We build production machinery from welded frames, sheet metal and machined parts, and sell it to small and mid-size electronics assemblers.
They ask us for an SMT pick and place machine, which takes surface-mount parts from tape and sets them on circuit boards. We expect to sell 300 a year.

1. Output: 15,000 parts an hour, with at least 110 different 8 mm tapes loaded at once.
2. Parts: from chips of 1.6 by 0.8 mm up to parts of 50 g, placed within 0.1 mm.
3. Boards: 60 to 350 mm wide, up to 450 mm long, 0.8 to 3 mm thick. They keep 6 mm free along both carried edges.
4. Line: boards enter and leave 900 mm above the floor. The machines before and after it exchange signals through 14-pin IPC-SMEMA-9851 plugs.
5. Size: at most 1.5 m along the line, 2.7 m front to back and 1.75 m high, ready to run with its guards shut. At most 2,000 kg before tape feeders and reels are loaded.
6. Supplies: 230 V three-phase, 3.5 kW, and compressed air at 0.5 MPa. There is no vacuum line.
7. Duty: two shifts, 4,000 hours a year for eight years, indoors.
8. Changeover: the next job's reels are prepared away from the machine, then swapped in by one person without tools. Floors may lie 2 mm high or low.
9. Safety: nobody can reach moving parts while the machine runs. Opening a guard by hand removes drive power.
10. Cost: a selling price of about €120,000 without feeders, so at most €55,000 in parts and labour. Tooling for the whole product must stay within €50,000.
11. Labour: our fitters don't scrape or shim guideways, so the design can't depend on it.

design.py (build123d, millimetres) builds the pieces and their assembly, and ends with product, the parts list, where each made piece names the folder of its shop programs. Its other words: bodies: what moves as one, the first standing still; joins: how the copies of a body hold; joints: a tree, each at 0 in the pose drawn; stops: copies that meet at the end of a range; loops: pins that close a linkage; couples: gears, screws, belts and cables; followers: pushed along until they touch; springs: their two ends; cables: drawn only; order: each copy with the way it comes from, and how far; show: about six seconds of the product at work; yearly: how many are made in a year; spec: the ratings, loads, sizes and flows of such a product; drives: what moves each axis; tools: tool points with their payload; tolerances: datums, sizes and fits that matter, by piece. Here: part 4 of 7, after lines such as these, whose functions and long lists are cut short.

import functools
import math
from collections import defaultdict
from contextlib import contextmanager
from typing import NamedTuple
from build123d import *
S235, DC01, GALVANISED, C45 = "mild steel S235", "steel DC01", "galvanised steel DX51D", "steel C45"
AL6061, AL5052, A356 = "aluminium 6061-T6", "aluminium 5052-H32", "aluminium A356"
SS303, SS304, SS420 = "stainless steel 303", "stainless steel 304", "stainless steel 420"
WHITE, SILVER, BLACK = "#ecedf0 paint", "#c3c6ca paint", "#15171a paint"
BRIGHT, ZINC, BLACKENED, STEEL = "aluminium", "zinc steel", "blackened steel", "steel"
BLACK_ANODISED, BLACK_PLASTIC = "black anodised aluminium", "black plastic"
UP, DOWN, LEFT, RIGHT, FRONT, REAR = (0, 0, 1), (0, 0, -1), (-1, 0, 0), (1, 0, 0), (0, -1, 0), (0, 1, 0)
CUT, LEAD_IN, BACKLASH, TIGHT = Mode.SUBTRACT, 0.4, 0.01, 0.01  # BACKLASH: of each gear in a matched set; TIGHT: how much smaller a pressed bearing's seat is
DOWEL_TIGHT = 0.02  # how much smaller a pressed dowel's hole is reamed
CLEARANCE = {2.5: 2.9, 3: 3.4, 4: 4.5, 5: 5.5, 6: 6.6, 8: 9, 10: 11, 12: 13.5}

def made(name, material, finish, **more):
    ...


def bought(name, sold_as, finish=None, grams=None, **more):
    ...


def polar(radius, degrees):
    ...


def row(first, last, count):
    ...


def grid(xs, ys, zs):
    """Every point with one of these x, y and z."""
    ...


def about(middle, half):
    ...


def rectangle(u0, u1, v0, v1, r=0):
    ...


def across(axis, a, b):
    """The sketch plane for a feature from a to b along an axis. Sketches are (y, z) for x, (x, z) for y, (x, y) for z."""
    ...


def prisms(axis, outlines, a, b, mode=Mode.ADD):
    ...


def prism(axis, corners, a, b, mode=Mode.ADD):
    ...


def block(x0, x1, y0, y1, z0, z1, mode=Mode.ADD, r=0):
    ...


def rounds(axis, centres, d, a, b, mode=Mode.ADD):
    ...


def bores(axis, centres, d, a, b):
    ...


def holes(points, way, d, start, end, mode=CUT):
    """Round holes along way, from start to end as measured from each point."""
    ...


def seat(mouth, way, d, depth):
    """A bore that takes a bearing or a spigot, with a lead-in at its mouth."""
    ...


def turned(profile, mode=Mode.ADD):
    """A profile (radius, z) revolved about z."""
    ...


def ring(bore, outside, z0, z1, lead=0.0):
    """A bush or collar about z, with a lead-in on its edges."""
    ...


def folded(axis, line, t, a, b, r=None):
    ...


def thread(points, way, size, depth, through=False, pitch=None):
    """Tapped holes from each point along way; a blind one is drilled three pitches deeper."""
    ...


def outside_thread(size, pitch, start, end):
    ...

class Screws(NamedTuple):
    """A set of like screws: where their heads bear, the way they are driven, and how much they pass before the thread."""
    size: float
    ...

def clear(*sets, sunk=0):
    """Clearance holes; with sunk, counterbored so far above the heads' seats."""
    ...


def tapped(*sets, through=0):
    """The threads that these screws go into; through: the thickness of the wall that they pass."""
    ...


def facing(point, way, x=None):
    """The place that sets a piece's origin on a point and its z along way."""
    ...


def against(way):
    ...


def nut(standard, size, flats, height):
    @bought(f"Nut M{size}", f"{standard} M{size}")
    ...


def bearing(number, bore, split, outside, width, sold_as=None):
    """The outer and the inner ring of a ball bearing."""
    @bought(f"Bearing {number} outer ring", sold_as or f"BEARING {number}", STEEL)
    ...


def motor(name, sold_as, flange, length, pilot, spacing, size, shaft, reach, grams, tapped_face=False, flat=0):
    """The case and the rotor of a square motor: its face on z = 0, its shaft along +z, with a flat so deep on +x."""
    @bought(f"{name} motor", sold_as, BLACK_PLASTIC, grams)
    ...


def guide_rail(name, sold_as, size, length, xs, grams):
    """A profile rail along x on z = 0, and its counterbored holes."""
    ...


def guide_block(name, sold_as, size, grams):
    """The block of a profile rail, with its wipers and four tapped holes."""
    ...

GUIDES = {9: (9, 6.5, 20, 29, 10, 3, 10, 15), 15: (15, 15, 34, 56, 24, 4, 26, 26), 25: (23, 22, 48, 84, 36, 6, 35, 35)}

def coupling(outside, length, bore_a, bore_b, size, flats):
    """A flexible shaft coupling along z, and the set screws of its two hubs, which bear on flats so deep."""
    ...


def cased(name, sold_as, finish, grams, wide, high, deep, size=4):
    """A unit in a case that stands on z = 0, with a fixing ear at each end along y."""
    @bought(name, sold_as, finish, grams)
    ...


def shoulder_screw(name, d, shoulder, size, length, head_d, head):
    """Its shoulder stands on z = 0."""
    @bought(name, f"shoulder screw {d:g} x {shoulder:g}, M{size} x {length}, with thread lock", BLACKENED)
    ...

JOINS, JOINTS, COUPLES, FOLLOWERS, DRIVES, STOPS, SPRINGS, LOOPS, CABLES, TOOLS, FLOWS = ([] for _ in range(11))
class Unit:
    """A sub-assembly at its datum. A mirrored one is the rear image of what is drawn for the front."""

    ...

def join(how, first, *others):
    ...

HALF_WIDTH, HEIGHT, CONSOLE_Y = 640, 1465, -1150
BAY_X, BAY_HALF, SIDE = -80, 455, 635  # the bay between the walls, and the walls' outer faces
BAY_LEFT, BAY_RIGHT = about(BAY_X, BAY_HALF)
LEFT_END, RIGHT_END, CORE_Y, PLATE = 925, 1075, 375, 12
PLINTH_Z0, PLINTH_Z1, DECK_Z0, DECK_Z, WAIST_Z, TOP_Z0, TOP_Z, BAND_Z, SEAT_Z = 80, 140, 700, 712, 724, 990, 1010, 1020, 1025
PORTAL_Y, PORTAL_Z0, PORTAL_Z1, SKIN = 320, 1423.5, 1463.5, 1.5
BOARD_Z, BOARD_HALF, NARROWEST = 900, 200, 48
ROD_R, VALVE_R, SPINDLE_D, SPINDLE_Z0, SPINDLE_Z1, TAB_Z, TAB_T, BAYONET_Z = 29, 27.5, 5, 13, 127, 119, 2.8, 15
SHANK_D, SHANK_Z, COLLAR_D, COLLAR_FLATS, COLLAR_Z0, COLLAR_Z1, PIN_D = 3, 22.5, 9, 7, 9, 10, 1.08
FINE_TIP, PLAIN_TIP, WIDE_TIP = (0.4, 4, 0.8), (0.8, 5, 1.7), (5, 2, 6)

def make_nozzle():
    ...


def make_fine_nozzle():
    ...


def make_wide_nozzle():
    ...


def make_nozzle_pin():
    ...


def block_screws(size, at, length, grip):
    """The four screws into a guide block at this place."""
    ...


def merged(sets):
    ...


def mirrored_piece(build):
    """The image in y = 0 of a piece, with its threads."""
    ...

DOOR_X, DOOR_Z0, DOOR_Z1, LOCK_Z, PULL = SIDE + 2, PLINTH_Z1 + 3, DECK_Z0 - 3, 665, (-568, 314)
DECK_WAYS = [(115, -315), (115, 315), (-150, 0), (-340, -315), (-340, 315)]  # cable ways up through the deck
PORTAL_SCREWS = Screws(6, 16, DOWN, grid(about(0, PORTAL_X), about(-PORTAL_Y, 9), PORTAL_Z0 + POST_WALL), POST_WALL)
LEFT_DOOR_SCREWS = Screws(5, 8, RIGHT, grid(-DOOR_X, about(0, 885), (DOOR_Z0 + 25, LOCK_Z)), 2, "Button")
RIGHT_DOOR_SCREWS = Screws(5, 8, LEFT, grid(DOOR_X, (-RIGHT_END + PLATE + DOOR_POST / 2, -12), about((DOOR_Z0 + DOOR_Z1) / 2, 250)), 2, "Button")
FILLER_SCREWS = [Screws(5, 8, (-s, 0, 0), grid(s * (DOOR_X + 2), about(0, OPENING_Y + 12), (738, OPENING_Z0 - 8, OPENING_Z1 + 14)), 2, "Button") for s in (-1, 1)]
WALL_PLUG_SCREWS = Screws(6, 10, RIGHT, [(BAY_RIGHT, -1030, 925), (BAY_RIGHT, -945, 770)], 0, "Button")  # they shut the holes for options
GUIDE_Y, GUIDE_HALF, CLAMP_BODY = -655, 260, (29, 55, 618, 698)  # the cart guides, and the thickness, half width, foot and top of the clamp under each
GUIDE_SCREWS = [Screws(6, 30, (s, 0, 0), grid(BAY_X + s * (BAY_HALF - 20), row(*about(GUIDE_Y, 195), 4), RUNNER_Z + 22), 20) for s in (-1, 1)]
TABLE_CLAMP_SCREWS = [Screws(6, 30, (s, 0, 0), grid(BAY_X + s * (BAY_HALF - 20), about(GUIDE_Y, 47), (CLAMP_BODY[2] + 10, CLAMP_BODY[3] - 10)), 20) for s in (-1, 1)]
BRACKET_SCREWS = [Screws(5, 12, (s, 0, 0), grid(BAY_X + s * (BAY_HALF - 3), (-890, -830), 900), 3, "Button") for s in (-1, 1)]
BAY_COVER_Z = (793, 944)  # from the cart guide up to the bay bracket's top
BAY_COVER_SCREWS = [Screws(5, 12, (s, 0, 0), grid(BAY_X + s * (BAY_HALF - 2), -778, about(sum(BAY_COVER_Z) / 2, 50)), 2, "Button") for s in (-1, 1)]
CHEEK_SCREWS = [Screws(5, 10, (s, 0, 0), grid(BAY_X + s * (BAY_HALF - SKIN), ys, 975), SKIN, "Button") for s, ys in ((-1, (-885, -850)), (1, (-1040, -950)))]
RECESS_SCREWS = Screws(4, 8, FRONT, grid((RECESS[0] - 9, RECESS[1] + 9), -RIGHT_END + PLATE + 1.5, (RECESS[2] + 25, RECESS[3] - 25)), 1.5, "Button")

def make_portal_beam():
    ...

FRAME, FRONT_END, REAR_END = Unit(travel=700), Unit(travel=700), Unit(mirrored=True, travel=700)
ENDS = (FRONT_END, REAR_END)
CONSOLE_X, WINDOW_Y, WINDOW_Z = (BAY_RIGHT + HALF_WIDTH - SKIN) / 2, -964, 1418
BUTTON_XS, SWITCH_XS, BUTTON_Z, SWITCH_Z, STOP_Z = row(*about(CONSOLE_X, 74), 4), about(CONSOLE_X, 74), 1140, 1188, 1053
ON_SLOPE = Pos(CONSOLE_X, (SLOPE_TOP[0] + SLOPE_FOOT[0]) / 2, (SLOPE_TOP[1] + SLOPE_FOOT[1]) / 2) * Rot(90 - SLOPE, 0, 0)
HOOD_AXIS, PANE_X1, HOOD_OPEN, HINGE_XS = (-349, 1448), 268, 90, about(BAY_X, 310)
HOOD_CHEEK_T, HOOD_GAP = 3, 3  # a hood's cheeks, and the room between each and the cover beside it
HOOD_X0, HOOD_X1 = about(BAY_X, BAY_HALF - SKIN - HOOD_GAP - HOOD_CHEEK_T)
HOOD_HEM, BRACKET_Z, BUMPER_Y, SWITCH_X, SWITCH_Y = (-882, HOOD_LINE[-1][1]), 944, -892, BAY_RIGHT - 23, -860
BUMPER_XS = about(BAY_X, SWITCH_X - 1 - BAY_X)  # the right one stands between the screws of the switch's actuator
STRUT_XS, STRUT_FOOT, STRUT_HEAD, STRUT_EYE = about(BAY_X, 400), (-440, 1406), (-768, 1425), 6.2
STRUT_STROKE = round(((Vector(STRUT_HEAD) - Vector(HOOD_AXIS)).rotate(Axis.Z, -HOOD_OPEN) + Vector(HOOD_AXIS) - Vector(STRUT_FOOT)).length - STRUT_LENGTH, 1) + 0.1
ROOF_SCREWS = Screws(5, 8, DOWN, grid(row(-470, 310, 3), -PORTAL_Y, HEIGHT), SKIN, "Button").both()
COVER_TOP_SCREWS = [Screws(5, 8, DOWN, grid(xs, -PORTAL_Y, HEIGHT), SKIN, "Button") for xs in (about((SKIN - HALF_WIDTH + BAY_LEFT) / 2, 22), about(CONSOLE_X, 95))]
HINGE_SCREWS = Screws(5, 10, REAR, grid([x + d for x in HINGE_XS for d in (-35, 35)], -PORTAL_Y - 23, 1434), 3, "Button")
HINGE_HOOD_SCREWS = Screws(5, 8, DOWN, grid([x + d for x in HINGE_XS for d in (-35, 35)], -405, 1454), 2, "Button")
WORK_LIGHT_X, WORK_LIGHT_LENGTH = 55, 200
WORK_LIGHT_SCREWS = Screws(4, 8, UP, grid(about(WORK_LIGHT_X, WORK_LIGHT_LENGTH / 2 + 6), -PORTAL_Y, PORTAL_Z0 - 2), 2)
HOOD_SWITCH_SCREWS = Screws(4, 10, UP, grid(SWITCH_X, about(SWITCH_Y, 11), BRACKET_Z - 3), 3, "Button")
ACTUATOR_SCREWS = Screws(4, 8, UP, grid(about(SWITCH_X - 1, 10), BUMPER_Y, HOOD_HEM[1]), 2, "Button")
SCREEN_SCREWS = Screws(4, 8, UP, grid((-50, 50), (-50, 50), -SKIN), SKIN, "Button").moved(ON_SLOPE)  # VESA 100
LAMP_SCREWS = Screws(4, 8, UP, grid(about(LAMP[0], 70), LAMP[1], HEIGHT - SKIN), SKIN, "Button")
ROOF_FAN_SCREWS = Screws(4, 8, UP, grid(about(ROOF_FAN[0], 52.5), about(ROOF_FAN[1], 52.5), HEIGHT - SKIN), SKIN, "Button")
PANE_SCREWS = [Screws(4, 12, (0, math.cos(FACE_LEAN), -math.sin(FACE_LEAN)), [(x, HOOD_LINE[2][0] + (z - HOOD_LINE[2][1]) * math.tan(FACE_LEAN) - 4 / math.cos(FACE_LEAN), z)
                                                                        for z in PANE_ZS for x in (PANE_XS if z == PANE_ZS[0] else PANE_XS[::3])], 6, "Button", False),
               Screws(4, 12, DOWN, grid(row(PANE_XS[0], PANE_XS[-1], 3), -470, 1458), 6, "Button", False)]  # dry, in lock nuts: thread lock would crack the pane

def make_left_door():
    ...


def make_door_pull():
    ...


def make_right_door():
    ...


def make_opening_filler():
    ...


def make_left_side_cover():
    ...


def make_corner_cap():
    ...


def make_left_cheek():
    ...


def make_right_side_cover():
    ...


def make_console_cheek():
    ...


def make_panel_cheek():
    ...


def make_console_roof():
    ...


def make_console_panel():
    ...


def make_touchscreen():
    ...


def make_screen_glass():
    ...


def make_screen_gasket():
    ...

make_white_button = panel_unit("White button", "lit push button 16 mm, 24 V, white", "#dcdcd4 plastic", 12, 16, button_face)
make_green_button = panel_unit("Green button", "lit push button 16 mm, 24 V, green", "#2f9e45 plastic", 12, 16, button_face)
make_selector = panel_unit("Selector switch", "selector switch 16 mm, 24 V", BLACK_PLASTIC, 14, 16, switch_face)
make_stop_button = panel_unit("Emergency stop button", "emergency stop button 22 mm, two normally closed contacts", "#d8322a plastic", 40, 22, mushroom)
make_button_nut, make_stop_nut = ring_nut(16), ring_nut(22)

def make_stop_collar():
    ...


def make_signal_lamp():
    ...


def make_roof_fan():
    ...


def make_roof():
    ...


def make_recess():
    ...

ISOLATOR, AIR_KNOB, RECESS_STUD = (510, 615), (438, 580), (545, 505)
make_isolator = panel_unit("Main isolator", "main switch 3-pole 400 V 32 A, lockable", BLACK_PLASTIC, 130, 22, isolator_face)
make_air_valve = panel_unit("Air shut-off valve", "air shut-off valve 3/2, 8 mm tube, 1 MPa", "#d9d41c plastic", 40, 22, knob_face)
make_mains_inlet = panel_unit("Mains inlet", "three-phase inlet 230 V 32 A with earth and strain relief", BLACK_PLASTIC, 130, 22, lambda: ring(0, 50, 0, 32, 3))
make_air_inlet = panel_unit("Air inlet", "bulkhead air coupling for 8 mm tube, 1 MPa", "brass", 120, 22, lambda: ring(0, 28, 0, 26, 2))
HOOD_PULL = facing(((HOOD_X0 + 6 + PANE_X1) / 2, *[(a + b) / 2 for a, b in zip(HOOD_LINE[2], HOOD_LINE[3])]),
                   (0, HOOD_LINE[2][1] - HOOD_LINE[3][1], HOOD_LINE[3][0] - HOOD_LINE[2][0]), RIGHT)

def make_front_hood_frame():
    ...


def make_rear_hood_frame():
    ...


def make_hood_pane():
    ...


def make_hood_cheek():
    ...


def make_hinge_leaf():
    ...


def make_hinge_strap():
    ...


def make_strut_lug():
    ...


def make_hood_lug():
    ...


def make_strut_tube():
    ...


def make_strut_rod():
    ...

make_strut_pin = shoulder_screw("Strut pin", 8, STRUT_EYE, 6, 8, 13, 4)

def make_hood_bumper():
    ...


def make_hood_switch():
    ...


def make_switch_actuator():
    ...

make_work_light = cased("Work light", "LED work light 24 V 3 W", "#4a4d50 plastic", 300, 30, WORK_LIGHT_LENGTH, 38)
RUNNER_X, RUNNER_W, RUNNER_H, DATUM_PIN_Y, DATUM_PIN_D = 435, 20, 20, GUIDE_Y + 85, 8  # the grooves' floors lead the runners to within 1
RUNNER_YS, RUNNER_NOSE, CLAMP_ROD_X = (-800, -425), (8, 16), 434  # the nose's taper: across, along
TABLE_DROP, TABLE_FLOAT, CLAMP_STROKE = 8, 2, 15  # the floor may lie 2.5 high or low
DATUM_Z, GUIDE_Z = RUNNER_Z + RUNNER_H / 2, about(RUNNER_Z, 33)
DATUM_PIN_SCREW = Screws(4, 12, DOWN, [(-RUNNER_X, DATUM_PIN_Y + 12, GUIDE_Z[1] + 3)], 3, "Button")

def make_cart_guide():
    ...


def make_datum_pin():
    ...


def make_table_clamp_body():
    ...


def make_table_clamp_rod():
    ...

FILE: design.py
@made("Bay bracket", DC01, WHITE)
def make_bay_bracket():
    with BuildPart() as p:
        folded("y", [(BAY_LEFT + 39, BRACKET_Z), (BAY_LEFT, BRACKET_Z), (BAY_LEFT, 860)], 3, *about(-860, 60))
        prisms("x", [[(-860 + s * 61, 859), (-860 + s * 30, 859), (-860 + s * 61, 915)] for s in (-1, 1)], BAY_LEFT, BAY_LEFT + 3, CUT)
        clear(BRACKET_SCREWS[0], HOOD_SWITCH_SCREWS.moved(to_right(SWITCH_Y)))
    return p.part


@made("Bay cover", DC01, WHITE)
def make_bay_cover():
    with BuildPart() as p:  # it narrows the gap beside the feeder table to 14; the left one, turned upside down for the right
        folded("z", [(BAY_LEFT, -765), (BAY_LEFT, -795), (BAY_LEFT + 30, -795)], 2, *BAY_COVER_Z)
        clear(BAY_COVER_SCREWS[0])
    return p.part


ACROSS_BAY = Pos(2 * BAY_X, 0) * Rot(0, 0, 180)


def to_right(y):
    """Turns a piece of the bay's left side, which is even about this y, to its right side."""
    return Pos(0, 2 * y) * ACROSS_BAY


def panel_control(u, make, nut_make, x, y, z, behind, collar=None):
    at = lambda depth: facing((x, y + depth, z), FRONT, RIGHT)
    if collar:
        u.put(collar, at(0), way=FRONT, travel=60)
    u.put(make, at(-1 if collar else 0), way=FRONT, travel=80, even="x")
    u.put(nut_make, at(behind + 4), way=REAR, travel=100)


def build_bay(e, n):
    """The cart's guides and clamps, and the brackets on which the hood comes down; gives the bumpers."""
    bumpers, u = [], Unit(IN_BAY * Rot(0, 0, 180 * (n - 1)))
    for k, at in enumerate((Location(), Pos(0, 2 * GUIDE_Y) * Rot(0, 0, 180)), 1):
        with u.group(f"cart guide {n}.{k}", way=FRONT):
            join("press", u.put(make_cart_guide, at), u.put(make_datum_pin, at * Pos(-RUNNER_X, DATUM_PIN_Y, DATUM_Z), travel=40))
            u.screw(DATUM_PIN_SCREW.moved(at))
        # Both cylinders work on one valve, and the table comes down only when both let go; with 65 feeders it weighs 1030 N.
        clamp, other_first = f"table clamp {n}.{k}", {"after": {f"table clamp {n}.2": -CLAMP_STROKE}} if k == 1 else {}
        parts = u.pair((make_table_clamp_body, make_table_clamp_rod), at, "frame", clamp, way=(RIGHT, LEFT)[k - 1], travel=100)
        u.joint(clamp, "slide", "frame", clamp, (at * Pos(-CLAMP_ROD_X, GUIDE_Y, CLAMP_BODY[3])).position, UP, (-CLAMP_STROKE, 0), **other_first)
        DRIVES.append({"joint": clamp, "by": list(parts), "rated": 980, "peak": 980, "speed": 30, "brake": False})
    for k, bracket_at in enumerate((Location(), to_right(-860))):
        bracket = e.put(make_bay_bracket, bracket_at, way=(RIGHT, LEFT)[k], travel=100)
        cover_at = (Location(), Pos(2 * BAY_X, 0, sum(BAY_COVER_Z)) * Rot(0, 180, 0))[k]
        e.put(make_bay_cover, cover_at, way=(RIGHT, LEFT)[k], travel=100, even="z")
        e.screw(GUIDE_SCREWS[k], TABLE_CLAMP_SCREWS[k], BRACKET_SCREWS[k], BAY_COVER_SCREWS[k], travel=50)
        bumpers.append(e.put(make_hood_bumper, Pos(BUMPER_XS[k], BUMPER_Y, BRACKET_Z), travel=30))
        join("glue", bracket, bumpers[-1])
    e.put(make_hood_switch, way=LEFT, travel=100)
    e.screw(HOOD_SWITCH_SCREWS, WALL_PLUG_SCREWS)
    return bumpers


def build_recess(e):
    with e.group("rear recess" if e.mirrored else "front recess", way=REAR, travel=200):
        earth_stud(e, e.put(make_recess), (RECESS_STUD[0], PLATE - RIGHT_END + 1.5, RECESS_STUD[1]), REAR)
    e.screw(RECESS_SCREWS, travel=100)
    for make, (x, z) in zip((make_mains_inlet, make_air_inlet) if e.mirrored else (make_isolator, make_air_valve), (ISOLATOR, AIR_KNOB)):
        panel_control(e, make, make_stop_nut, x, PLATE - RIGHT_END, z, 1.5)


def build_hood(e, n, bumpers):
    """The portal at one end, and the hood that hangs on it."""
    plain, hood = Unit(travel=700), f"hood {n}"
    with e.group(f"portal {n}"):
        join("weld", e.put(make_portal_beam), *e.put(make_strut_lug, *[Pos(x - s * (STRUT_EYE / 2 + 4), 0) for s, x in zip((-1, 1), STRUT_XS)], way=DOWN, even="x"))
        e.put(make_work_light, facing((WORK_LIGHT_X, -PORTAL_Y, PORTAL_Z0), DOWN, REAR), way=DOWN)
        e.screw(WORK_LIGHT_SCREWS)
    e.screw(PORTAL_SCREWS, travel=70)
    for x in HINGE_XS:
        e.pair((make_hinge_leaf, make_hinge_strap), Pos(x, 0), "frame", hood, even="x")
    e.screw(HINGE_SCREWS)
    along = tuple(Vector(0, STRUT_HEAD[0] - STRUT_FOOT[0], STRUT_HEAD[1] - STRUT_FOOT[1]).normalized())
    for s, x in zip((-1, 1), STRUT_XS):
        tube, rod, outward = f"strut tube {n}.{s + 2}", f"strut rod {n}.{s + 2}", (s, 0, 0)
        # Rod down, so that the oil lies on the seal and damps the end of the opening.
        strut = e.pair((make_strut_tube, make_strut_rod), facing((x, *STRUT_HEAD), against(along), RIGHT), tube, rod, way=FRONT, travel=100, even="x")
        e.put(make_strut_pin, facing((x - s * STRUT_EYE / 2, *STRUT_FOOT), outward), way=outward, travel=20)
        e.joint(rod, "hinge", "frame", rod, (x, *STRUT_FOOT), RIGHT)
        e.joint(tube, "slide", rod, tube, (x, *STRUT_FOOT), along, (0, STRUT_STROKE))
        LOOPS.append({"between": [tube, hood], "at": e.point((x, *STRUT_HEAD)), "axis": list(RIGHT)})
    with e.group(f"hood {n}"):
        frame = plain.put(make_rear_hood_frame if e.mirrored else make_front_hood_frame, body=hood)
        heads = [facing((x + s * STRUT_EYE / 2, *STRUT_HEAD), (-s, 0, 0)) for s, x in zip((-1, 1), STRUT_XS)]
        for x, way in ((0, LEFT), (HOOD_X1 - HOOD_X0 + HOOD_CHEEK_T, RIGHT)):
            join("weld", frame, e.put(make_hood_cheek, Pos(x, 0), way=way, body=hood, even="x"))
        join("weld", frame, *e.put(make_hood_lug, *[Pos(x + s * (STRUT_EYE / 2 + 4), 0) for s, x in zip((-1, 1), STRUT_XS)], way=DOWN, travel=40, body=hood, even="x"))
        e.put(make_switch_actuator, way=REAR, travel=60, body=hood)
        e.put(make_hood_pane, way=(0, -1, 0.5), body=hood, even="x")
        at = HOOD_PULL * Rot(0, -90, 0) * Pos(DOOR_X, -PULL[0], -PULL[1])
        join("snap", frame, e.put(make_door_pull, at, way=against(Plane(HOOD_PULL).z_dir), travel=60, body=hood, even="z"))
        e.screw(*PANE_SCREWS, ACTUATOR_SCREWS, body=hood)
        for s in PANE_SCREWS:
            e.put(nut("ISO10511", 4, 7, 5), *[facing(Vector(p) + Vector(s.way) * s.grip, s.way) for p in s.points], way=s.way, travel=20, body=hood)
    e.screw(HINGE_HOOD_SCREWS, body=hood)
    for way, head in zip((RIGHT, LEFT), heads):
        e.put(make_strut_pin, head, way=way, travel=40, body=hood)
    STOPS.extend([{"joint": hood, "at": 0, "between": [frame, bumpers[0]]}, {"joint": hood, "at": HOOD_OPEN, "between": list(strut)}])
    e.joint(hood, "hinge", "frame", hood, (BAY_X, *HOOD_AXIS), RIGHT if e.mirrored else LEFT, (0, HOOD_OPEN), holds_by=list(strut))


def build_left_cover(e, n):
    with e.group(f"left cover {n}"):
        side = e.put(make_left_side_cover, even="x")
        join("weld", e.put(make_corner_cap, way=RIGHT, even="x"), side, e.put(make_left_cheek, way=RIGHT, even="x"))


def build_console(e, n):
    with e.group(f"console {n}"):
        top, panel = e.put(make_console_roof, even="x"), e.put(make_console_panel, way=FRONT, even="x")
        join("weld", e.put(make_right_side_cover, way=RIGHT, even="x"), top, panel)
        for make, sheet in ((make_console_cheek, top), (make_panel_cheek, panel)):
            join("weld", e.put(make, way=LEFT, even="x"), sheet)
        for make, xs, z in ((make_white_button, BUTTON_XS[::3], BUTTON_Z), (make_green_button, BUTTON_XS[1:3], BUTTON_Z), (make_selector, SWITCH_XS, SWITCH_Z)):
            for x in xs:
                panel_control(e, make, make_button_nut, x, CONSOLE_Y, z, SKIN)
        panel_control(e, make_stop_button, make_stop_nut, CONSOLE_X, CONSOLE_Y, STOP_Z, SKIN, make_stop_collar)
        e.put(make_touchscreen, ON_SLOPE, way=(0, -1, 0.2), even="x")
        e.put(make_screen_gasket, ON_SLOPE, even="x", along=True)
        e.put(make_screen_glass, ON_SLOPE, even="x", along=True)
        e.put(make_signal_lamp, even="x")
        e.put(make_roof_fan)
        e.screw(SCREEN_SCREWS, LAMP_SCREWS, ROOF_FAN_SCREWS)
    e.screw(*COVER_TOP_SCREWS, *CHEEK_SCREWS, travel=80)


def build_doors():
    u = FRAME
    u.put(make_roof)
    u.screw(ROOF_SCREWS)
    join("snap", u.put(make_left_door, way=LEFT), u.put(make_door_pull, way=LEFT, travel=60))
    u.put(make_opening_filler, way=LEFT)
    u.put(make_opening_filler, Rot(0, 0, 180), way=RIGHT)
    u.screw(LEFT_DOOR_SCREWS, *FILLER_SCREWS)
    for n, e in enumerate(ENDS, 1):
        with e.group(f"right door {n}", way=RIGHT):
            earth_stud(e, e.put(make_right_door, even="z"), (SIDE, *DOOR_STUD), LEFT)
        e.screw(RIGHT_DOOR_SCREWS)


# ================================================================ conveyor, support table and stations
RAIL_IN, RAIL_OUT, RAIL_TOP, RAIL_HALF = -BOARD_HALF - 0.5, -BOARD_HALF - 10.5, BOARD_Z + 5, 634
RAIL_LEAD, RAIL_LEAD_LENGTH, RAIL_END_Z = 3, 10, (850, RAIL_TOP + 6)  # the lead-in at both ends, to IPC-SMEMA-9851
PULLEY_X, PULLEY_D, BELT_Y = 615, 24, (-BOARD_HALF, -BOARD_HALF + 3)
PULLEY_Z = BOARD_Z - 1 - PULLEY_D / 2
WIDTH_RAILS, WIDTH_SCREWS, WIDTH_Z, WIDTH_LEAD = about(BAY_X, 390), about(BAY_X, 345), 768, 4
WIDTH_BLOCK_Z, SHOE_Y, WIDTH_RAIL_Y = DECK_Z + GUIDES[15][4], 230.5, 45
STAND_Y, WIDTH_PULLEY_Y, WIDTH_MOTOR_Y = 258, 272, 315
LIFT, LIFT_Z, LIFT_POSTS, CLAMP_LIFT, CLAMP_PINS, CLAMP_Z = 30, 802, [(x, 0) for x in about(BAY_X, 220)], 5.7, about(BAY_X, 200), 860
CLAMPED_Z = RAIL_TOP - 0.3  # the bars and pins rise so far with no board; any board of 0.4 to 4 stalls them against the lips
BOARD_X, BOARD_LENGTH, BOARD_TRAVEL = -475, 240, 1240
STATION_Y, STATION_Z0, STATION_Z, CAMERA_X, NOZZLE_STATION_X, REJECT_X = -315, 800, 812, 40, -375, -160

LIP_SCREWS = Screws(4, 10, DOWN, grid(row(*about(BAY_X, 240), 4), RAIL_OUT + 5, RAIL_TOP + 2), 2, "Button")
BED_SCREWS = Screws(3, 10, REAR, grid(row(-540, 540, 4), RAIL_OUT + 3, BOARD_Z - 8), 7)
BELT_MOTOR_SCREWS = Screws(3, 8, FRONT, grid(about(PULLEY_X, 13), RAIL_IN - 6.5, about(PULLEY_Z, 13)), 3.5)
CLAMP_SCREWS = Screws(4, 16, FRONT, grid(CLAMP_PINS, RAIL_IN + 8, CLAMP_Z), 8, "Button")
LEG_SCREWS = Screws(5, 20, FRONT, grid([x + d for x in WIDTH_RAILS for d in (-6, 6)], RAIL_IN, 760), 10)
SENSOR_SCREWS = Screws(3, 8, FRONT, grid([x + d for x in (-560, BAY_X, 560) for d in (-13, 13)], RAIL_IN + 2, 858), 2)
SENSOR_WAY = (BAY_X + 35, 860)  # the arrival sensor's lead goes out through the rail, clear of the support table
WIDTH_NUT_SCREWS = Screws(3, 12, FRONT, [(x + d, -RAIL_OUT + 4, WIDTH_Z + d) for x in WIDTH_SCREWS for d in (-11, 11)], 4)
WIDTH_RAIL_SCREWS = Screws(4, 20, DOWN, grid(WIDTH_RAILS, row(*about(WIDTH_RAIL_Y, 180), 7), DECK_Z + 9.5), 9.5)
WIDTH_BLOCK_PLACES = [Pos(x, SHOE_Y, DECK_Z) * Rot(0, 0, 90) for x in WIDTH_RAILS]
SHOE_SCREWS = merged([block_screws(15, at, 35, 30) for at in WIDTH_BLOCK_PLACES])
RAIL_STAND_SCREWS = Screws(6, 25, UP, grid(WIDTH_RAILS, about(-SHOE_Y, 11), DECK_Z0), PLATE)
SCREW_STAND_SCREWS = Screws(5, 25, UP, grid([x + d for x in WIDTH_SCREWS for d in (-12, 12)], STAND_Y + 6, DECK_Z0), PLATE)
WIDTH_BRACKET_SCREWS = Screws(5, 12, DOWN, grid(about(WIDTH_SCREWS[1], 32), WIDTH_MOTOR_Y + 25, DECK_Z + 3), 3)
WIDTH_MOTOR_SCREWS = Screws(3, 8, REAR, grid(about(WIDTH_SCREWS[1], 15.5), WIDTH_MOTOR_Y - 3, about(WIDTH_Z, 15.5)), 3)
LIFT_CYLINDER_SCREWS = Screws(8, 25, UP, grid(about(BAY_X, 16), (-50, 50), DECK_Z0), PLATE)
LIFT_TABLE_SCREWS = Screws(6, 16, DOWN, grid(about(BAY_X, 14), (-45, 45), LIFT_Z + 8), 8, "Button")
LIFT_POST_SCREWS = Screws(6, 20, DOWN, [(*at, LIFT_Z + 8) for at in LIFT_POSTS], 8, "Button")
BUSHING_SCREWS = Screws(4, 16, DOWN, [(x, y + d, DECK_Z + 6) for x, y in LIFT_POSTS for d in (-19, 19)], 6)
PILLAR_XS = about(BAY_X, 430)
PILLAR_SCREWS = Screws(8, 25, UP, grid(PILLAR_XS, about(STATION_Y, 20), DECK_Z0), PLATE)
STATION_SCREWS = Screws(8, 25, DOWN, grid(PILLAR_XS, about(STATION_Y, 20), STATION_Z), STATION_Z - STATION_Z0)
CAMERA_BOX_SCREWS = Screws(5, 25, UP, grid(about(CAMERA_X, 46), about(STATION_Y, 40), STATION_Z0), STATION_Z - STATION_Z0)
PART_CAMERA_SCREWS = Screws(3, 16, DOWN, grid(about(CAMERA_X, 16), STATION_Y, STATION_Z), STATION_Z - STATION_Z0)
RING_LIGHT_SCREWS = Screws(3, 8, DOWN, [(CAMERA_X + x, STATION_Y + y, 873.6) for x, y in (polar(33, a) for a in (45, 135, 225, 315))], 1.6)
# The nozzle changer rises to the head, which then works a bayonet 27.6 down; lowered, its nozzles stand 17 under the tips.
AT_CHANGER, NEST_HALF, NEST_Z0, NEST_Z1, NEST_GROOVE = Pos(NOZZLE_STATION_X, STATION_Y), (92, 46), 884, 898, COLLAR_Z1 - COLLAR_Z0 + 0.1
CHANGER_LIFT, SHUTTER_STROKE, SHUTTER_T, SHUTTER_PINS, SHUTTER_TAIL = 15, 6, 1, grid((-82, 82), (-30, 30), NEST_Z1), -127
CHANGER_SCREWS = Screws(5, 20, UP, grid((-10, 10), (-26, 26), STATION_Z0), STATION_Z - STATION_Z0)
NEST_SCREWS = Screws(3, 16, UP, grid((-18, 18), (-43, 43), NEST_Z0 - 8), 8)
SHUTTER_BODY_SCREWS = Screws(3, 30, RIGHT, grid(-NEST_HALF[0] - 24, (-16, 16), NEST_Z0 + 6.5), 24)
SHUTTER_SCREWS = Screws(3, 6, DOWN, grid(SHUTTER_TAIL + 2.5, (-7, 7), NEST_Z1 + SHUTTER_T), SHUTTER_T, "Button")
NEST_COLUMNS = [(row(-64, -40, 3), row(-36, 36, 7), SHANK_D + 0.3, COLLAR_D), ((-28,), row(-36, 36, 7), WIDE_TIP[2] + 0.3, COLLAR_D),
                ((-8, 12), row(-33, 33, 4), 10.5, 14), ((34, 59), row(-28, 28, 3), 16.5, 20)]  # xs, ys, the hole that centres a nozzle, collar
PARKED_NOZZLES = [(make_wide_nozzle, (-28, -36)), (make_wide_nozzle, (-28, -24)), (make_nozzle, (-40, -36)), (make_fine_nozzle, (-52, -36))]
REJECT_PINS = [(x, STATION_Y) for x in about(REJECT_X, 100)]
make_shutter_pin = shoulder_screw("Shutter pin", 4, SHUTTER_T + 0.1, 3, 5, 8, 1.5)
make_home_switch = cased("Width home switch", "inductive home switch 24 V, side sensing", "#e8891d plastic", 15, 12, 20, 20)
AT_HOME = Pos(WIDTH_RAILS[0] - 25, SHOE_Y + 20, DECK_Z)
HOME_SWITCH_SCREWS = make_home_switch.screws(10).moved(AT_HOME)

make_belt_motor, make_belt_rotor = motor("Belt", "closed-loop stepper motor NEMA 14 with encoder, 24 V 1.5 A, 0.3 N m", 35, 44, 22, 26, 3, 5, 24, 260, tapped_face=True, flat=0.5)
make_width_motor, make_width_rotor = motor("Width", "closed-loop stepper motor NEMA 17 with encoder, 24 V 2 A, 0.45 N m", 42, 46, 22, 31, 3, 5, 16, 380, tapped_face=True, flat=0.5)
WIDTH_GUIDE, LEAD_SCREW, IDLER = "profile rail guide size 15, 430 long", "trapezoidal lead screw 10 x 4 with bronze nut", "belt idler 24 on a ball bearing, M5 stud"
make_width_rail, make_width_block = guide_rail("Width rail", WIDTH_GUIDE, 15, 430, row(-180, 180, 7), 640), guide_block("Width block", WIDTH_GUIDE, 15, 170)
BEARING_608, SEAT_608 = bearing("608", 8, 12.5, 22, 7), 22 - TIGHT
make_width_coupling = coupling(20, 20, 8, 5, 3, (0, 0.5))
GUIDED_CYLINDER = "guided air cylinder, bore 32, stroke 30, 0.5 MPa, with two reed sensors"


def conveyor_rail(way=22):
    """way: the holes for the width screws, which take their nuts, or are the shoulders of their bearings."""
    def leg(x, s):
        outer, inner = x + s * 22, x - s * 64
        return [(min(outer, inner), 850, 8), (min(outer, inner), WIDTH_BLOCK_Z + 8, 3), (max(outer, inner), WIDTH_BLOCK_Z + 8, 3), (max(outer, inner), 850, 8)]
    horn = [(RAIL_HALF, 850, 4), (RAIL_HALF, RAIL_TOP + 6, 4), (590, RAIL_TOP + 6), (575, RAIL_TOP, 10)]
    with BuildPart() as p:
        prism("y", leg(WIDTH_RAILS[0], -1) + leg(WIDTH_RAILS[1], 1) + horn + [(-c[0], *c[1:]) for c in horn[::-1]], RAIL_OUT, RAIL_IN)
        bores("y", [(PULLEY_X, PULLEY_Z)], 22, RAIL_OUT, RAIL_IN)
        bores("y", [SENSOR_WAY], 8, RAIL_OUT, RAIL_IN)
        bores("y", [(x, WIDTH_Z) for x in WIDTH_SCREWS], way, RAIL_OUT, RAIL_IN)
        if way < SEAT_608:
            for x in WIDTH_SCREWS:
                seat((x, RAIL_IN, WIDTH_Z), FRONT, SEAT_608, 7)
        thread([(-PULLEY_X, RAIL_IN, PULLEY_Z)], FRONT, 5, 10, through=True)
        prisms("z", [[(s * (RAIL_HALF - RAIL_LEAD_LENGTH), RAIL_IN), (s * RAIL_HALF, RAIL_IN), (s * RAIL_HALF, RAIL_IN - RAIL_LEAD)] for s in (-1, 1)], *RAIL_END_Z, CUT)
        clear(BELT_MOTOR_SCREWS, sunk=7)
        clear(BED_SCREWS, sunk=3)
        clear(LEG_SCREWS)
        tapped(CLAMP_SCREWS, SENSOR_SCREWS, WIDTH_NUT_SCREWS.mirrored(), through=10)
        tapped(LIP_SCREWS)
    return p.part


@made("Fixed conveyor rail", AL6061, BLACK_ANODISED)
def make_fixed_conveyor_rail():
    return conveyor_rail(18)


@made("Moving conveyor rail", AL6061, BLACK_ANODISED)
def make_moving_conveyor_rail():
    return mirrored_piece(conveyor_rail)


@made("Top lip", SS304, "stainless steel")
def make_top_lip():
    with BuildPart() as p:
        block(*about(BAY_X, 265), RAIL_OUT - 4, -BOARD_HALF + 5, RAIL_TOP, RAIL_TOP + 2, r=2)
        clear(LIP_SCREWS)
    return p.part


@made("Belt bed", SS304, "stainless steel")
def make_belt_bed():
    with BuildPart() as p:
        prism("y", rectangle(-590, 590, BOARD_Z - 15, BOARD_Z - 1.05, 3), RAIL_IN, RAIL_IN + 3)
        tapped(BED_SCREWS, through=3)
    return p.part


@bought("Conveyor belt", "antistatic elastic flat belt 3 x 1, endless, 2360 long", "#2d6a45 rubber", material="TPU")
def make_conveyor_belt():
    with BuildPart() as p:  # as fitted, stretched by 7.5%
        with BuildSketch(across("y", *BELT_Y)):
            with Locations((0, PULLEY_Z)):
                SlotCenterToCenter(2 * PULLEY_X, PULLEY_D + 2)
                SlotCenterToCenter(2 * PULLEY_X, PULLEY_D, mode=CUT)
        extrude(amount=3)
    return p.part


@made("Belt pulley", AL6061, BRIGHT)
def make_belt_pulley():
    r = PULLEY_D / 2
    with BuildPart() as p:  # z = 0 on the rail's inner face
        turned([(2.51, 0.3), (r, 0.3), (r, 3.8), (r + 0.8, 4.2), (r + 0.8, 5), (8, 5), (8, 13), (2.51, 13)])
        thread([(8, 0, 9)], LEFT, 3, 7, through=True)
    return p.part


@bought("Idler stud", IDLER, STEEL)
def make_idler_stud():
    with BuildPart() as p:
        turned([(0, -8), (2.5, -8), (2.5, 0), (4, 0), (4, 5.1), (5.5, 5.1), (5.5, 7), (0, 7)])
        outside_thread(5, 0.8, (0, 0, 0), (0, 0, -8))
    return p.part


@bought("Idler wheel", IDLER, STEEL)
def make_idler_wheel():
    r = PULLEY_D / 2
    with BuildPart() as p:
        turned([(4.03, 0.3), (r, 0.3), (r, 3.8), (r + 0.8, 4.2), (r + 0.8, 5), (4.03, 5)])
    return p.part


@made("Clamp bar", SS304, "stainless steel")
def make_clamp_bar():
    top, toe, y = CLAMPED_Z - CLAMP_LIFT, LIFT_Z + 8 + LIFT - CLAMP_LIFT, RAIL_IN + 4
    legs = [c for x in CLAMP_PINS for c in ((x - 14, 872, 4), (x - 14, toe, 2), (x + 14, toe, 2), (x + 14, 872, 4))]
    with BuildPart() as p:
        prism("y", [(BAY_X - 260, top, 1), (BAY_X - 260, 872, 3), *legs, (BAY_X + 260, 872, 3), (BAY_X + 260, top, 1)], y, y + 1)
        prisms("y", [rectangle(*about(x, 4.1), CLAMP_Z - 4 - CLAMP_LIFT, CLAMP_Z + 4, 3.9) for x in CLAMP_PINS], y, y + 1, CUT)
    return p.part


@made("Clamp spacer", "brass C360", "brass")
def make_clamp_spacer():
    with BuildPart() as p:
        turned([(2.25, 0), (8, 0), (8, 3.9), (4, 3.9), (4, 5.1), (2.25, 5.1)])
    return p.part


@made("Clamp washer", "brass C360", "brass")
def make_clamp_washer():
    with BuildPart() as p:
        ring(4.5, 16, 5.1, 8)
    return p.part


@bought("Board sensor", "photoelectric sensor 24 V, diffuse, narrow beam, range 50 mm", BLACK_PLASTIC, 10)
def make_board_sensor():
    with BuildPart() as p:
        block(-17, 17, RAIL_IN, RAIL_IN + 2, 853, 863)
        block(-9, 9, RAIL_IN, RAIL_IN + 20, 851, 869)
        holes(grid((-13, 13), RAIL_IN, 858), REAR, CLEARANCE[3], 0, 2)
    return p.part


def shoe(z0):
    """What a conveyor rail's leg is screwed to, about x = 0."""
    block(-20, 20, -SHOE_Y - 20, RAIL_OUT, z0, 772)
    thread(grid((-6, 6), RAIL_OUT, 760), FRONT, 5, 12)


@made("Rail stand", AL6061, BRIGHT)
def make_rail_stand():
    with BuildPart() as p:
        shoe(DECK_Z)
        thread(grid(0, about(-SHOE_Y, 11), DECK_Z), UP, 6, 15)
    return p.part


@made("Rail shoe", AL6061, BRIGHT)
def make_rail_shoe():
    with BuildPart() as p:
        shoe(WIDTH_BLOCK_Z)
        clear(block_screws(15, Pos(0, -SHOE_Y, DECK_Z), 35, 30), sunk=6)
    return p.part

@bought("Width screw", LEAD_SCREW, STEEL)
def make_width_screw():
    with BuildPart() as p:
        turned([(0, RAIL_IN - 7), (4, RAIL_IN - 7), (4, RAIL_IN), (5, RAIL_IN), (5, STAND_Y), (4, STAND_Y), (4, 298.5), (0, 298.5)])
    return p.part


@bought("Width nut", LEAD_SCREW, "bronze")
def make_width_nut():
    with BuildPart() as p:
        turned([(5.03, -12), (10.98, -12), (10.98, 0), (19, 0), (19, 4), (5.03, 4)])
        holes([(-11, 11, 0), (11, -11, 0)], UP, CLEARANCE[3], 0, 4)
    return p.part


@made("Screw stand", AL6061, BRIGHT)
def make_screw_stand():
    with BuildPart() as p:
        prism("y", [(-19, DECK_Z), (19, DECK_Z), (19, WIDTH_Z + 17, 6), (-19, WIDTH_Z + 17, 6)], STAND_Y, STAND_Y + 12)
        seat((0, STAND_Y, WIDTH_Z), REAR, 22, 7)
        bores("y", [(0, WIDTH_Z)], 18, STAND_Y, STAND_Y + 12)
        thread(grid((-12, 12), STAND_Y + 6, DECK_Z), UP, 5, 15)
    return p.part


WIDTH_PULLEY_D = 30.7


@bought("Width pulley", "timing pulley 5M, 20 teeth, for a 9 mm belt, bore 8", BRIGHT, material="aluminium")
def make_width_pulley():
    r = WIDTH_PULLEY_D / 2
    with BuildPart() as p:
        turned([(4, 0), (r + 1.5, 0), (r + 1.5, 0.8), (r, 0.8), (r, 10.2), (r + 1.5, 10.2), (r + 1.5, 11), (10, 11), (10, 16), (4, 16)])
        thread([(10, 0, 13.5)], LEFT, 3, 9, through=True)
    return p.part


@bought("Width belt", "timing belt 5M, 9 wide, 1480 long", "black rubber", material="rubber CR")
def make_width_belt():
    with BuildPart() as p:
        with BuildSketch(across("y", WIDTH_PULLEY_Y + 1, WIDTH_PULLEY_Y + 10)):
            with Locations((BAY_X, WIDTH_Z)):
                SlotCenterToCenter(WIDTH_SCREWS[1] - WIDTH_SCREWS[0], WIDTH_PULLEY_D + 3)
                SlotCenterToCenter(WIDTH_SCREWS[1] - WIDTH_SCREWS[0], WIDTH_PULLEY_D, mode=CUT)
        extrude(amount=9)
    return p.part


@made("Width motor bracket", S235, ZINC)
def make_width_motor_bracket():
    x = WIDTH_SCREWS[1]
    with BuildPart() as p:
        folded("x", [(WIDTH_MOTOR_Y - 3, WIDTH_Z + 24), (WIDTH_MOTOR_Y - 3, DECK_Z), (WIDTH_MOTOR_Y + 38, DECK_Z)], 3, *about(x, 42))
        bores("y", [(x, WIDTH_Z)], 22.2, WIDTH_MOTOR_Y - 3, WIDTH_MOTOR_Y)
        clear(WIDTH_BRACKET_SCREWS, WIDTH_MOTOR_SCREWS)
    return p.part


@bought("Cylinder body", GUIDED_CYLINDER, BRIGHT, material="aluminium")
def make_cylinder_body():
    with BuildPart() as p:
        block(-24, 24, -60, 60, 0, 76, r=3)
        bores("z", [(0, -32), (0, 32)], 16.06, 4, 76)
        bores("z", [(0, 0)], 14.06, 20, 76)
        thread(grid((-16, 16), (-50, 50), 0), UP, 8, 16)
    return p.part


@bought("Cylinder plate", GUIDED_CYLINDER, STEEL)
def make_cylinder_plate():
    with BuildPart() as p:
        block(-22, 22, -58, 58, 76, LIFT_Z - DECK_Z, r=3)
        rounds("z", [(0, -32), (0, 32)], 16, 5, 76)
        rounds("z", [(0, 0)], 14, 21, 76)
        thread(grid((-14, 14), (-45, 45), LIFT_Z - DECK_Z), DOWN, 6, 14, through=True)
    return p.part


@made("Support table", S235, ZINC)
def make_support_table():
    with BuildPart() as p:
        block(*about(BAY_X, 260), *about(0, BOARD_HALF + 5), LIFT_Z, LIFT_Z + 8, r=8)
        clear(LIFT_TABLE_SCREWS, LIFT_POST_SCREWS)
    return p.part


@made("Lift post", "hardened shaft steel", "chrome")
def make_lift_post():
    with BuildPart() as p:
        ring(0, 16, -160, 0)
        thread([(0, 0, 0)], DOWN, 6, 14)
    return p.part


@bought("Linear bushing", "flanged linear ball bushing 16 x 28 x 37", STEEL)
def make_linear_bushing():
    with BuildPart() as p:
        turned([(8.02, -31), (14, -31), (14, 0), (24, 0), (24, 6), (8.02, 6)])
        holes(grid(0, (-19, 19), 0), UP, CLEARANCE[4], 0, 6)
    return p.part


@made("Support pin", SS303, STEEL)
def make_support_pin():
    top = CLAMPED_Z - LIFT - LIFT_Z - 8
    with BuildPart() as p:
        turned([(6.03, 0), (9, 0), (9, 8), (4.5, 11), (4.5, top - 10), (1, top), (0, top), (0, 3), (6.03, 3)])
    return p.part


@bought("Pin magnet", "MAGNET 12x3")
def make_pin_magnet():
    with BuildPart() as p:
        ring(0, 12, 0, 3, 0.15)
    return p.part


@bought("Circuit board", "circuit board 240 x 400 x 1.6, the work", "#1c6b34 plastic", material="FR4", prop=True)
def make_circuit_board():
    with BuildPart() as p:
        block(*about(BOARD_X, BOARD_LENGTH / 2), *about(0, BOARD_HALF), BOARD_Z, BOARD_Z + 1.6, r=3)
    return p.part


@made("Station pillar", AL6061, BRIGHT)
def make_station_pillar():
    with BuildPart() as p:
        block(-10, 10, *about(STATION_Y, 35), DECK_Z, STATION_Z0)
        for z, way in ((DECK_Z, UP), (STATION_Z0, DOWN)):
            thread(grid(0, about(STATION_Y, 20), z), way, 8, 16)
    return p.part


@made("Station plate", AL6061, BLACK_ANODISED)
def make_station_plate():
    with BuildPart() as p:
        block(*about(BAY_X, 442), *about(STATION_Y, 50), STATION_Z0, STATION_Z, r=5)
        bores("z", [(CAMERA_X, STATION_Y)], 22, STATION_Z0, STATION_Z)
        bores("z", [(CAMERA_X + 75, STATION_Y)], 16, STATION_Z0, STATION_Z)
        clear(STATION_SCREWS, CAMERA_BOX_SCREWS, PART_CAMERA_SCREWS, CHANGER_SCREWS.moved(AT_CHANGER))
        bores("z", [DECK_WAYS[3]], 24, STATION_Z0, STATION_Z)
        bores("z", REJECT_PINS, 6 - DOWEL_TIGHT, STATION_Z0, STATION_Z)
        tapped(CHUTE_SCREWS, CHUTE_SCREWS.mirrored().moved(Pos(0, 2 * STATION_Y)))  # for both hands
    return p.part


@made("Camera housing", AL6061, BLACK_ANODISED)
def make_camera_housing():
    centre = [(CAMERA_X, STATION_Y)]
    with BuildPart() as p:
        block(*about(CAMERA_X, 55), *about(STATION_Y, 48), STATION_Z, 896, r=4)
        prism("z", [(CAMERA_X + x, STATION_Y + y, 12) for x, y in (polar(46, 22.5 + a) for a in range(0, 360, 45))], 872, 896, CUT)
        bores("z", centre, 48, STATION_Z, 872)
        bores("x", [(STATION_Y, 882)], 8, CAMERA_X, CAMERA_X + 55)  # way for the ring light's lead
        tapped(CAMERA_BOX_SCREWS, RING_LIGHT_SCREWS)
    return p.part


@made("Ring light board", "FR4", "white plastic")
def make_ring_light_board():
    with BuildPart() as p:
        ring(44, 82, 0, 1.6)
        bores("z", [polar(33, a) for a in (45, 135, 225, 315)], 3.2, 0, 1.6)
    return p.part


@bought("Part camera", "CMOS part camera 5 MP with 8 mm lens, 24 V 3 W", BLACK_ANODISED, 200)
def make_part_camera():
    with BuildPart() as p:
        block(*about(CAMERA_X, 21), *about(STATION_Y, 15), STATION_Z0 - 45, STATION_Z0, r=2)
        rounds("z", [(CAMERA_X, STATION_Y)], 21.8, STATION_Z0, STATION_Z + 30)
        tapped(PART_CAMERA_SCREWS)
    return p.part


CHANGER_CYLINDER = "guided air cylinder, bore 16, stroke 15, 0.5 MPa, with two reed sensors"
SHUTTER_CYLINDER = "twin-rod air cylinder, bore 6, stroke 6, 0.5 MPa, spring return, with two reed sensors"


@bought("Changer cylinder", CHANGER_CYLINDER, BRIGHT, material="aluminium")
def make_changer_cylinder():
    with BuildPart() as p:
        block(-15, 15, -32, 32, STATION_Z, NEST_Z0 - 8, r=2)
        bores("z", [(0, -18), (0, 18)], 10.06, STATION_Z + 4, NEST_Z0 - 8)
        tapped(CHANGER_SCREWS)
    return p.part


@bought("Changer plate", CHANGER_CYLINDER, STEEL)
def make_changer_plate():
    with BuildPart() as p:
        block(-23, 23, -46, 46, NEST_Z0 - 8, NEST_Z0, r=3)
        rounds("z", [(0, -18), (0, 18)], 10, STATION_Z + 5, NEST_Z0 - 8)
        clear(NEST_SCREWS)
    return p.part


@bought("Shutter cylinder", SHUTTER_CYLINDER, BRIGHT, material="aluminium")
def make_shutter_cylinder():
    end = -NEST_HALF[0]
    with BuildPart() as p:
        block(end - 24, end, -20, 20, NEST_Z0, NEST_Z1 - 1)
        bores("x", [(y, NEST_Z0 + 4) for y in (-7, 7)], 4.06, end - 24, end - 2)
        clear(SHUTTER_BODY_SCREWS)
    return p.part


@bought("Shutter rods", SHUTTER_CYLINDER, STEEL)
def make_shutter_rods():
    with BuildPart() as p:
        block(SHUTTER_TAIL, SHUTTER_TAIL + 5, -11, 11, NEST_Z0, NEST_Z1)
        rounds("x", [(y, NEST_Z0 + 4) for y in (-7, 7)], 4, SHUTTER_TAIL + 5, -NEST_HALF[0] - 2 - SHUTTER_STROKE)
        tapped(SHUTTER_SCREWS)
    return p.part


@made("Nozzle nest", AL6061, BLACK_ANODISED)
def make_nozzle_nest():
    x, y = NEST_HALF
    with BuildPart() as p:
        block(-x, x, -y, y, NEST_Z0, NEST_Z1, r=4)
        for xs, ys, hole, collar in NEST_COLUMNS:  # a groove along each column takes the collars' flats
            prisms("z", [rectangle(*about(u, (collar - COLLAR_D + COLLAR_FLATS + 0.2) / 2), -y, y) for u in xs], NEST_Z1 - NEST_GROOVE, NEST_Z1, CUT)
            bores("z", [(u, v) for u in xs for v in ys], hole, NEST_Z0, NEST_Z1)
        thread(SHUTTER_PINS, DOWN, 3, 6)
        tapped(NEST_SCREWS, SHUTTER_BODY_SCREWS)
    return p.part


@made("Nozzle shutter", SS304, "stainless steel")
def make_nozzle_shutter():
    (x, y), z = NEST_HALF, (NEST_Z1, NEST_Z1 + SHUTTER_T)
    side = [(x - SHUTTER_STROKE + 2, y, 4), (-x - 3, y, 4), (-x - 3, 12, 3), (SHUTTER_TAIL - 2, 12, 2)]
    with BuildPart() as p:  # shut: the necks of its keyholes lie over the collars, and pass a spindle
        prism("z", side + [(u, -v, r) for u, v, r in side[::-1]], *z)
        for xs, ys, _, collar in NEST_COLUMNS:
            bores("z", [(u - SHUTTER_STROKE, v) for u in xs for v in ys], collar + 0.5, *z)
            prisms("z", [rectangle(u - SHUTTER_STROKE, u + 3, *about(v, 2.8), 2) for u in xs for v in ys], *z, CUT)
        prisms("z", [rectangle(u - SHUTTER_STROKE - 2.1, u + 2.1, *about(v, 2.1), 2) for u, v, _ in SHUTTER_PINS], *z, CUT)
        clear(SHUTTER_SCREWS)
    return p.part


def tray(x0, x1, y0, y1, z0, z1, t):
    """An open box of sheet with four folded sides."""
    folded("y", [(x0, z1), (x0, z0), (x1, z0), (x1, z1)], t, y0 + 2 * t, y1 - 2 * t)
    folded("x", [(y0, z1), (y0, z0), (y1, z0), (y1, z1)], t, x0 + 2 * t, x1 - 2 * t)


@made("Reject box", SS304, "stainless steel")
def make_reject_box():
    with BuildPart() as p:
        tray(*about(REJECT_X, 115), *about(STATION_Y, 45), STATION_Z, STATION_Z + 60, 1)
        bores("z", REJECT_PINS, 6.4, STATION_Z, STATION_Z + 1)
    return p.part


def build_table():
    u = Unit(travel=300)
    u.put(make_linear_bushing, *[Pos(*at, DECK_Z) for at in LIFT_POSTS])
    u.screw(BUSHING_SCREWS)
    parts = u.pair((make_cylinder_body, make_cylinder_plate), Pos(BAY_X, 0, DECK_Z), "frame", "table")
    u.screw(LIFT_CYLINDER_SCREWS, travel=150)
    u.body = "table"
    with u.group("support table"):
        table = u.put(make_support_table)
        u.put(make_lift_post, *[Pos(*at, LIFT_Z) for at in LIFT_POSTS], way=DOWN)
        u.screw(LIFT_POST_SCREWS)
    u.screw(LIFT_TABLE_SCREWS)
    # Set out anew for each width of board; here as for the narrowest, clear of the moving rail's whole travel
    for k, at in enumerate(grid(about(BAY_X, 105) + about(BAY_X, 60), NARROWEST / 2 - BOARD_HALF, LIFT_Z + 8)):
        with u.group(f"support pin {k + 1}"):
            pin, magnet = u.put(make_support_pin, Pos(at)), u.put(make_pin_magnet, Pos(at), way=DOWN)
        join("glue", pin, magnet)
        join("magnet", magnet, table)
    u.joint("table lift", "slide", "frame", "table", (BAY_X, 0, DECK_Z + 40), UP, (0, LIFT))
    DRIVES.append({"joint": "table lift", "by": list(parts), "rated": 400, "peak": 400, "speed": 50, "brake": False})
    return table


def build_conveyor(table):
    f = Unit(travel=300)
    f.put(make_width_rail, *[Pos(x, WIDTH_RAIL_Y, DECK_Z) * Rot(0, 0, 90) for x in WIDTH_RAILS])
    f.screw(WIDTH_RAIL_SCREWS)
    f.put(make_home_switch, AT_HOME)
    f.screw(HOME_SWITCH_SCREWS)
    f.put(make_width_block, *WIDTH_BLOCK_PLACES, way=REAR, travel=80, body="moving rail")
    f.put(make_rail_shoe, *[Pos(x, 0) * Rot(0, 0, 180) for x in WIDTH_RAILS], body="moving rail")
    f.screw(SHOE_SCREWS, body="moving rail")
    f.put(make_rail_stand, *[Pos(x, 0) for x in WIDTH_RAILS])
    f.screw(RAIL_STAND_SCREWS, travel=150)
    rails = []
    for n, (make, body) in enumerate(((make_fixed_conveyor_rail, "frame"), (make_moving_conveyor_rail, "moving rail")), 1):
        u, pulley, idler, bar = Unit(Location(), n == 2, body, 300), f"belt {n}", f"idler {n}", f"clamp bar {n}"
        on_rail = lambda x, z: facing((x, RAIL_IN, z), REAR, UP)
        with u.group(f"conveyor rail {n}"):
            rails.append(f.put(make, body=body))
            u.put(make_belt_bed, way=REAR)
            u.screw(BED_SCREWS)
            parts = u.pair((make_belt_motor, make_belt_rotor), facing((PULLEY_X, RAIL_OUT, PULLEY_Z), REAR, UP), body, pulley, way=FRONT)
            u.screw(BELT_MOTOR_SCREWS)
            belt = u.put(make_conveyor_belt, way=REAR)
            driver = u.put(make_belt_pulley, on_rail(PULLEY_X, PULLEY_Z), way=REAR, body=pulley)
            u.screw(Screws(3, 5, LEFT, [(7, 0, 9)], 0, "Set").moved(on_rail(PULLEY_X, PULLEY_Z)), body=pulley)
            wheel = u.pair((make_idler_stud, make_idler_wheel), on_rail(-PULLEY_X, PULLEY_Z), body, idler, way=REAR)[1]
            pins = u.put(make_clamp_spacer, *[on_rail(x, CLAMP_Z) for x in CLAMP_PINS], way=REAR)
            clamp = u.put(make_clamp_bar, way=REAR, body=bar)
            u.put(make_clamp_washer, *[on_rail(x, CLAMP_Z) for x in CLAMP_PINS], way=REAR)
            u.put(make_top_lip, even="z")
            u.screw(CLAMP_SCREWS, LIP_SCREWS)
            if n == 1:
                u.put(make_board_sensor, *[Pos(x + 13, 0) for x, _, _ in SENSOR_SCREWS.points[::2]], way=REAR)
                u.screw(SENSOR_SCREWS)
        u.screw(LEG_SCREWS)
        f.joint(pulley, "hinge", body, pulley, u.point((PULLEY_X, BELT_Y[0], PULLEY_Z)), REAR)
        f.joint(idler, "hinge", body, idler, u.point((-PULLEY_X, BELT_Y[0], PULLEY_Z)), REAR)
        u.joint(bar, "slide", body, bar, (BAY_X, RAIL_IN + 4.5, CLAMP_Z), UP, (0, CLAMP_LIFT))
        STOPS.extend({"joint": bar, "at": at, "between": [clamp, pins[0]]} for at in (0, CLAMP_LIFT))
        COUPLES.append({"follows": idler, "drive": pulley, "between": [wheel, driver], "belt": belt})
        FOLLOWERS.append({"joint": bar, "between": [clamp, table], "toward": -1})
        DRIVES.append({"joint": pulley, "by": list(parts), "rated": 0.2, "peak": 0.3, "speed": 1800, "brake": False})
    screws, nuts, pulleys = [], [], []
    for side, x in zip(("left", "right"), WIDTH_SCREWS):
        body, on_screw = f"{side} width screw", lambda y: facing((x, y, WIDTH_Z), REAR, RIGHT)
        join("press", rails[0], f.pair(BEARING_608, on_screw(RAIL_IN - 7), "frame", body, way=REAR, travel=40)[0])
        screws.append(f.put(make_width_screw, on_screw(0), way=REAR, travel=560, body=body))
        nuts.append(f.put(make_width_nut, on_screw(-RAIL_OUT), body="moving rail", along=True))
        f.screw(WIDTH_NUT_SCREWS._replace(points=[p for p in WIDTH_NUT_SCREWS.points if abs(p[0] - x) < 20]), body="moving rail")
        f.pair(BEARING_608, on_screw(STAND_Y), "frame", body, way=REAR, travel=60)
        f.put(make_screw_stand, Pos(x, 0), way=REAR, travel=60)
        pulleys.append(f.put(make_width_pulley, on_screw(WIDTH_PULLEY_Y), way=REAR, travel=60, body=body))
        f.screw(Screws(3, 6, LEFT, [(10, 0, 13.5)], 0, "Set").moved(on_screw(WIDTH_PULLEY_Y)), body=body)
        f.joint(body, "hinge", "frame", body, (x, STAND_Y, WIDTH_Z), REAR)
    f.screw(SCREW_STAND_SCREWS, travel=150)
    belt = f.put(make_width_belt, way=REAR, travel=80)
    f.put(make_width_coupling, on_screw(WIDTH_PULLEY_Y + 17), way=REAR, travel=60, body=body)
    with f.group("width motor", way=REAR, travel=100):
        f.put(make_width_motor_bracket)
        parts = f.pair((make_width_motor, make_width_rotor), facing((x, WIDTH_MOTOR_Y, WIDTH_Z), FRONT, RIGHT), "frame", body, way=REAR)
        f.screw(WIDTH_MOTOR_SCREWS)
    f.screw(WIDTH_BRACKET_SCREWS)
    f.screw(make_width_coupling.screws.moved(on_screw(WIDTH_PULLEY_Y + 17)), body=body)
    f.joint("width", "slide", "frame", "moving rail", (WIDTH_RAILS[0], SHOE_Y, DECK_Z + 10), REAR, (NARROWEST - 2 * BOARD_HALF, 0), after={"board": BOARD_TRAVEL})
    COUPLES.append({"follows": "right width screw", "drive": "width", "ratio": -360 / WIDTH_LEAD, "between": [screws[1], nuts[1]], "unit": True})
    COUPLES.append({"follows": "left width screw", "drive": "right width screw", "between": pulleys, "belt": belt})
    DRIVES.append({"joint": "width", "by": list(parts), "rated": 200, "peak": 280, "speed": 30, "brake": False})


def load_board():
    FRAME.put(make_circuit_board, way=LEFT, body="board")
    FRAME.joint("board", "slide", "frame", "board", (BOARD_X, 0, BOARD_Z), RIGHT, (0, BOARD_TRAVEL), lifts_off=True, comes_out=True, holds_by="load")


def build_changer(n):
    """The nozzle changer: its lift, the nest with the parked nozzles, and the shutter."""
    nest_body, shutter_body = f"changer {n}", f"shutter {n}"
    u = Unit(AT_CHANGER, n == 2, nest_body, 100)
    with u.group(f"nozzle changer {n}"):
        nest = u.put(make_nozzle_nest)
        lift = u.pair((make_changer_cylinder, make_changer_plate), Location(), "frame", nest_body, way=DOWN)
        u.screw(NEST_SCREWS)
        slide = u.pair((make_shutter_cylinder, make_shutter_rods), Location(), nest_body, shutter_body, way=LEFT)
        u.screw(SHUTTER_BODY_SCREWS)
        for k, (make, spot) in enumerate(PARKED_NOZZLES, 1):
            at = Pos(*spot, NEST_Z1 - NEST_GROOVE - COLLAR_Z0)
            with u.group(f"parked nozzle {n}.{k}"):
                tip = u.put(make, at)
                join("press", tip, u.put(make_nozzle_pin, at * facing((-4, 0, BAYONET_Z), RIGHT), way=RIGHT, travel=20))
            join("rests", tip, nest)
        u.put(make_nozzle_shutter, body=shutter_body, path=[u.way((SHUTTER_STROKE, 0, 0)), u.way((0, 0, 100))])
        u.put(make_shutter_pin, *[Pos(at) for at in SHUTTER_PINS])
        u.screw(SHUTTER_SCREWS, body=shutter_body)
    u.screw(CHANGER_SCREWS, body="frame")
    u.joint(nest_body, "slide", "frame", nest_body, (0, 0, NEST_Z0 - 30), UP, (0, CHANGER_LIFT))
    u.joint(shutter_body, "slide", nest_body, shutter_body, (-NEST_HALF[0] - 12, 0, NEST_Z0 + 4), RIGHT, (0, SHUTTER_STROKE))
    DRIVES.append({"joint": nest_body, "by": list(lift), "rated": 100, "peak": 100, "speed": 50, "brake": False})
    DRIVES.append({"joint": shutter_body, "by": list(slide), "rated": 10, "peak": 10, "speed": 50, "brake": False})
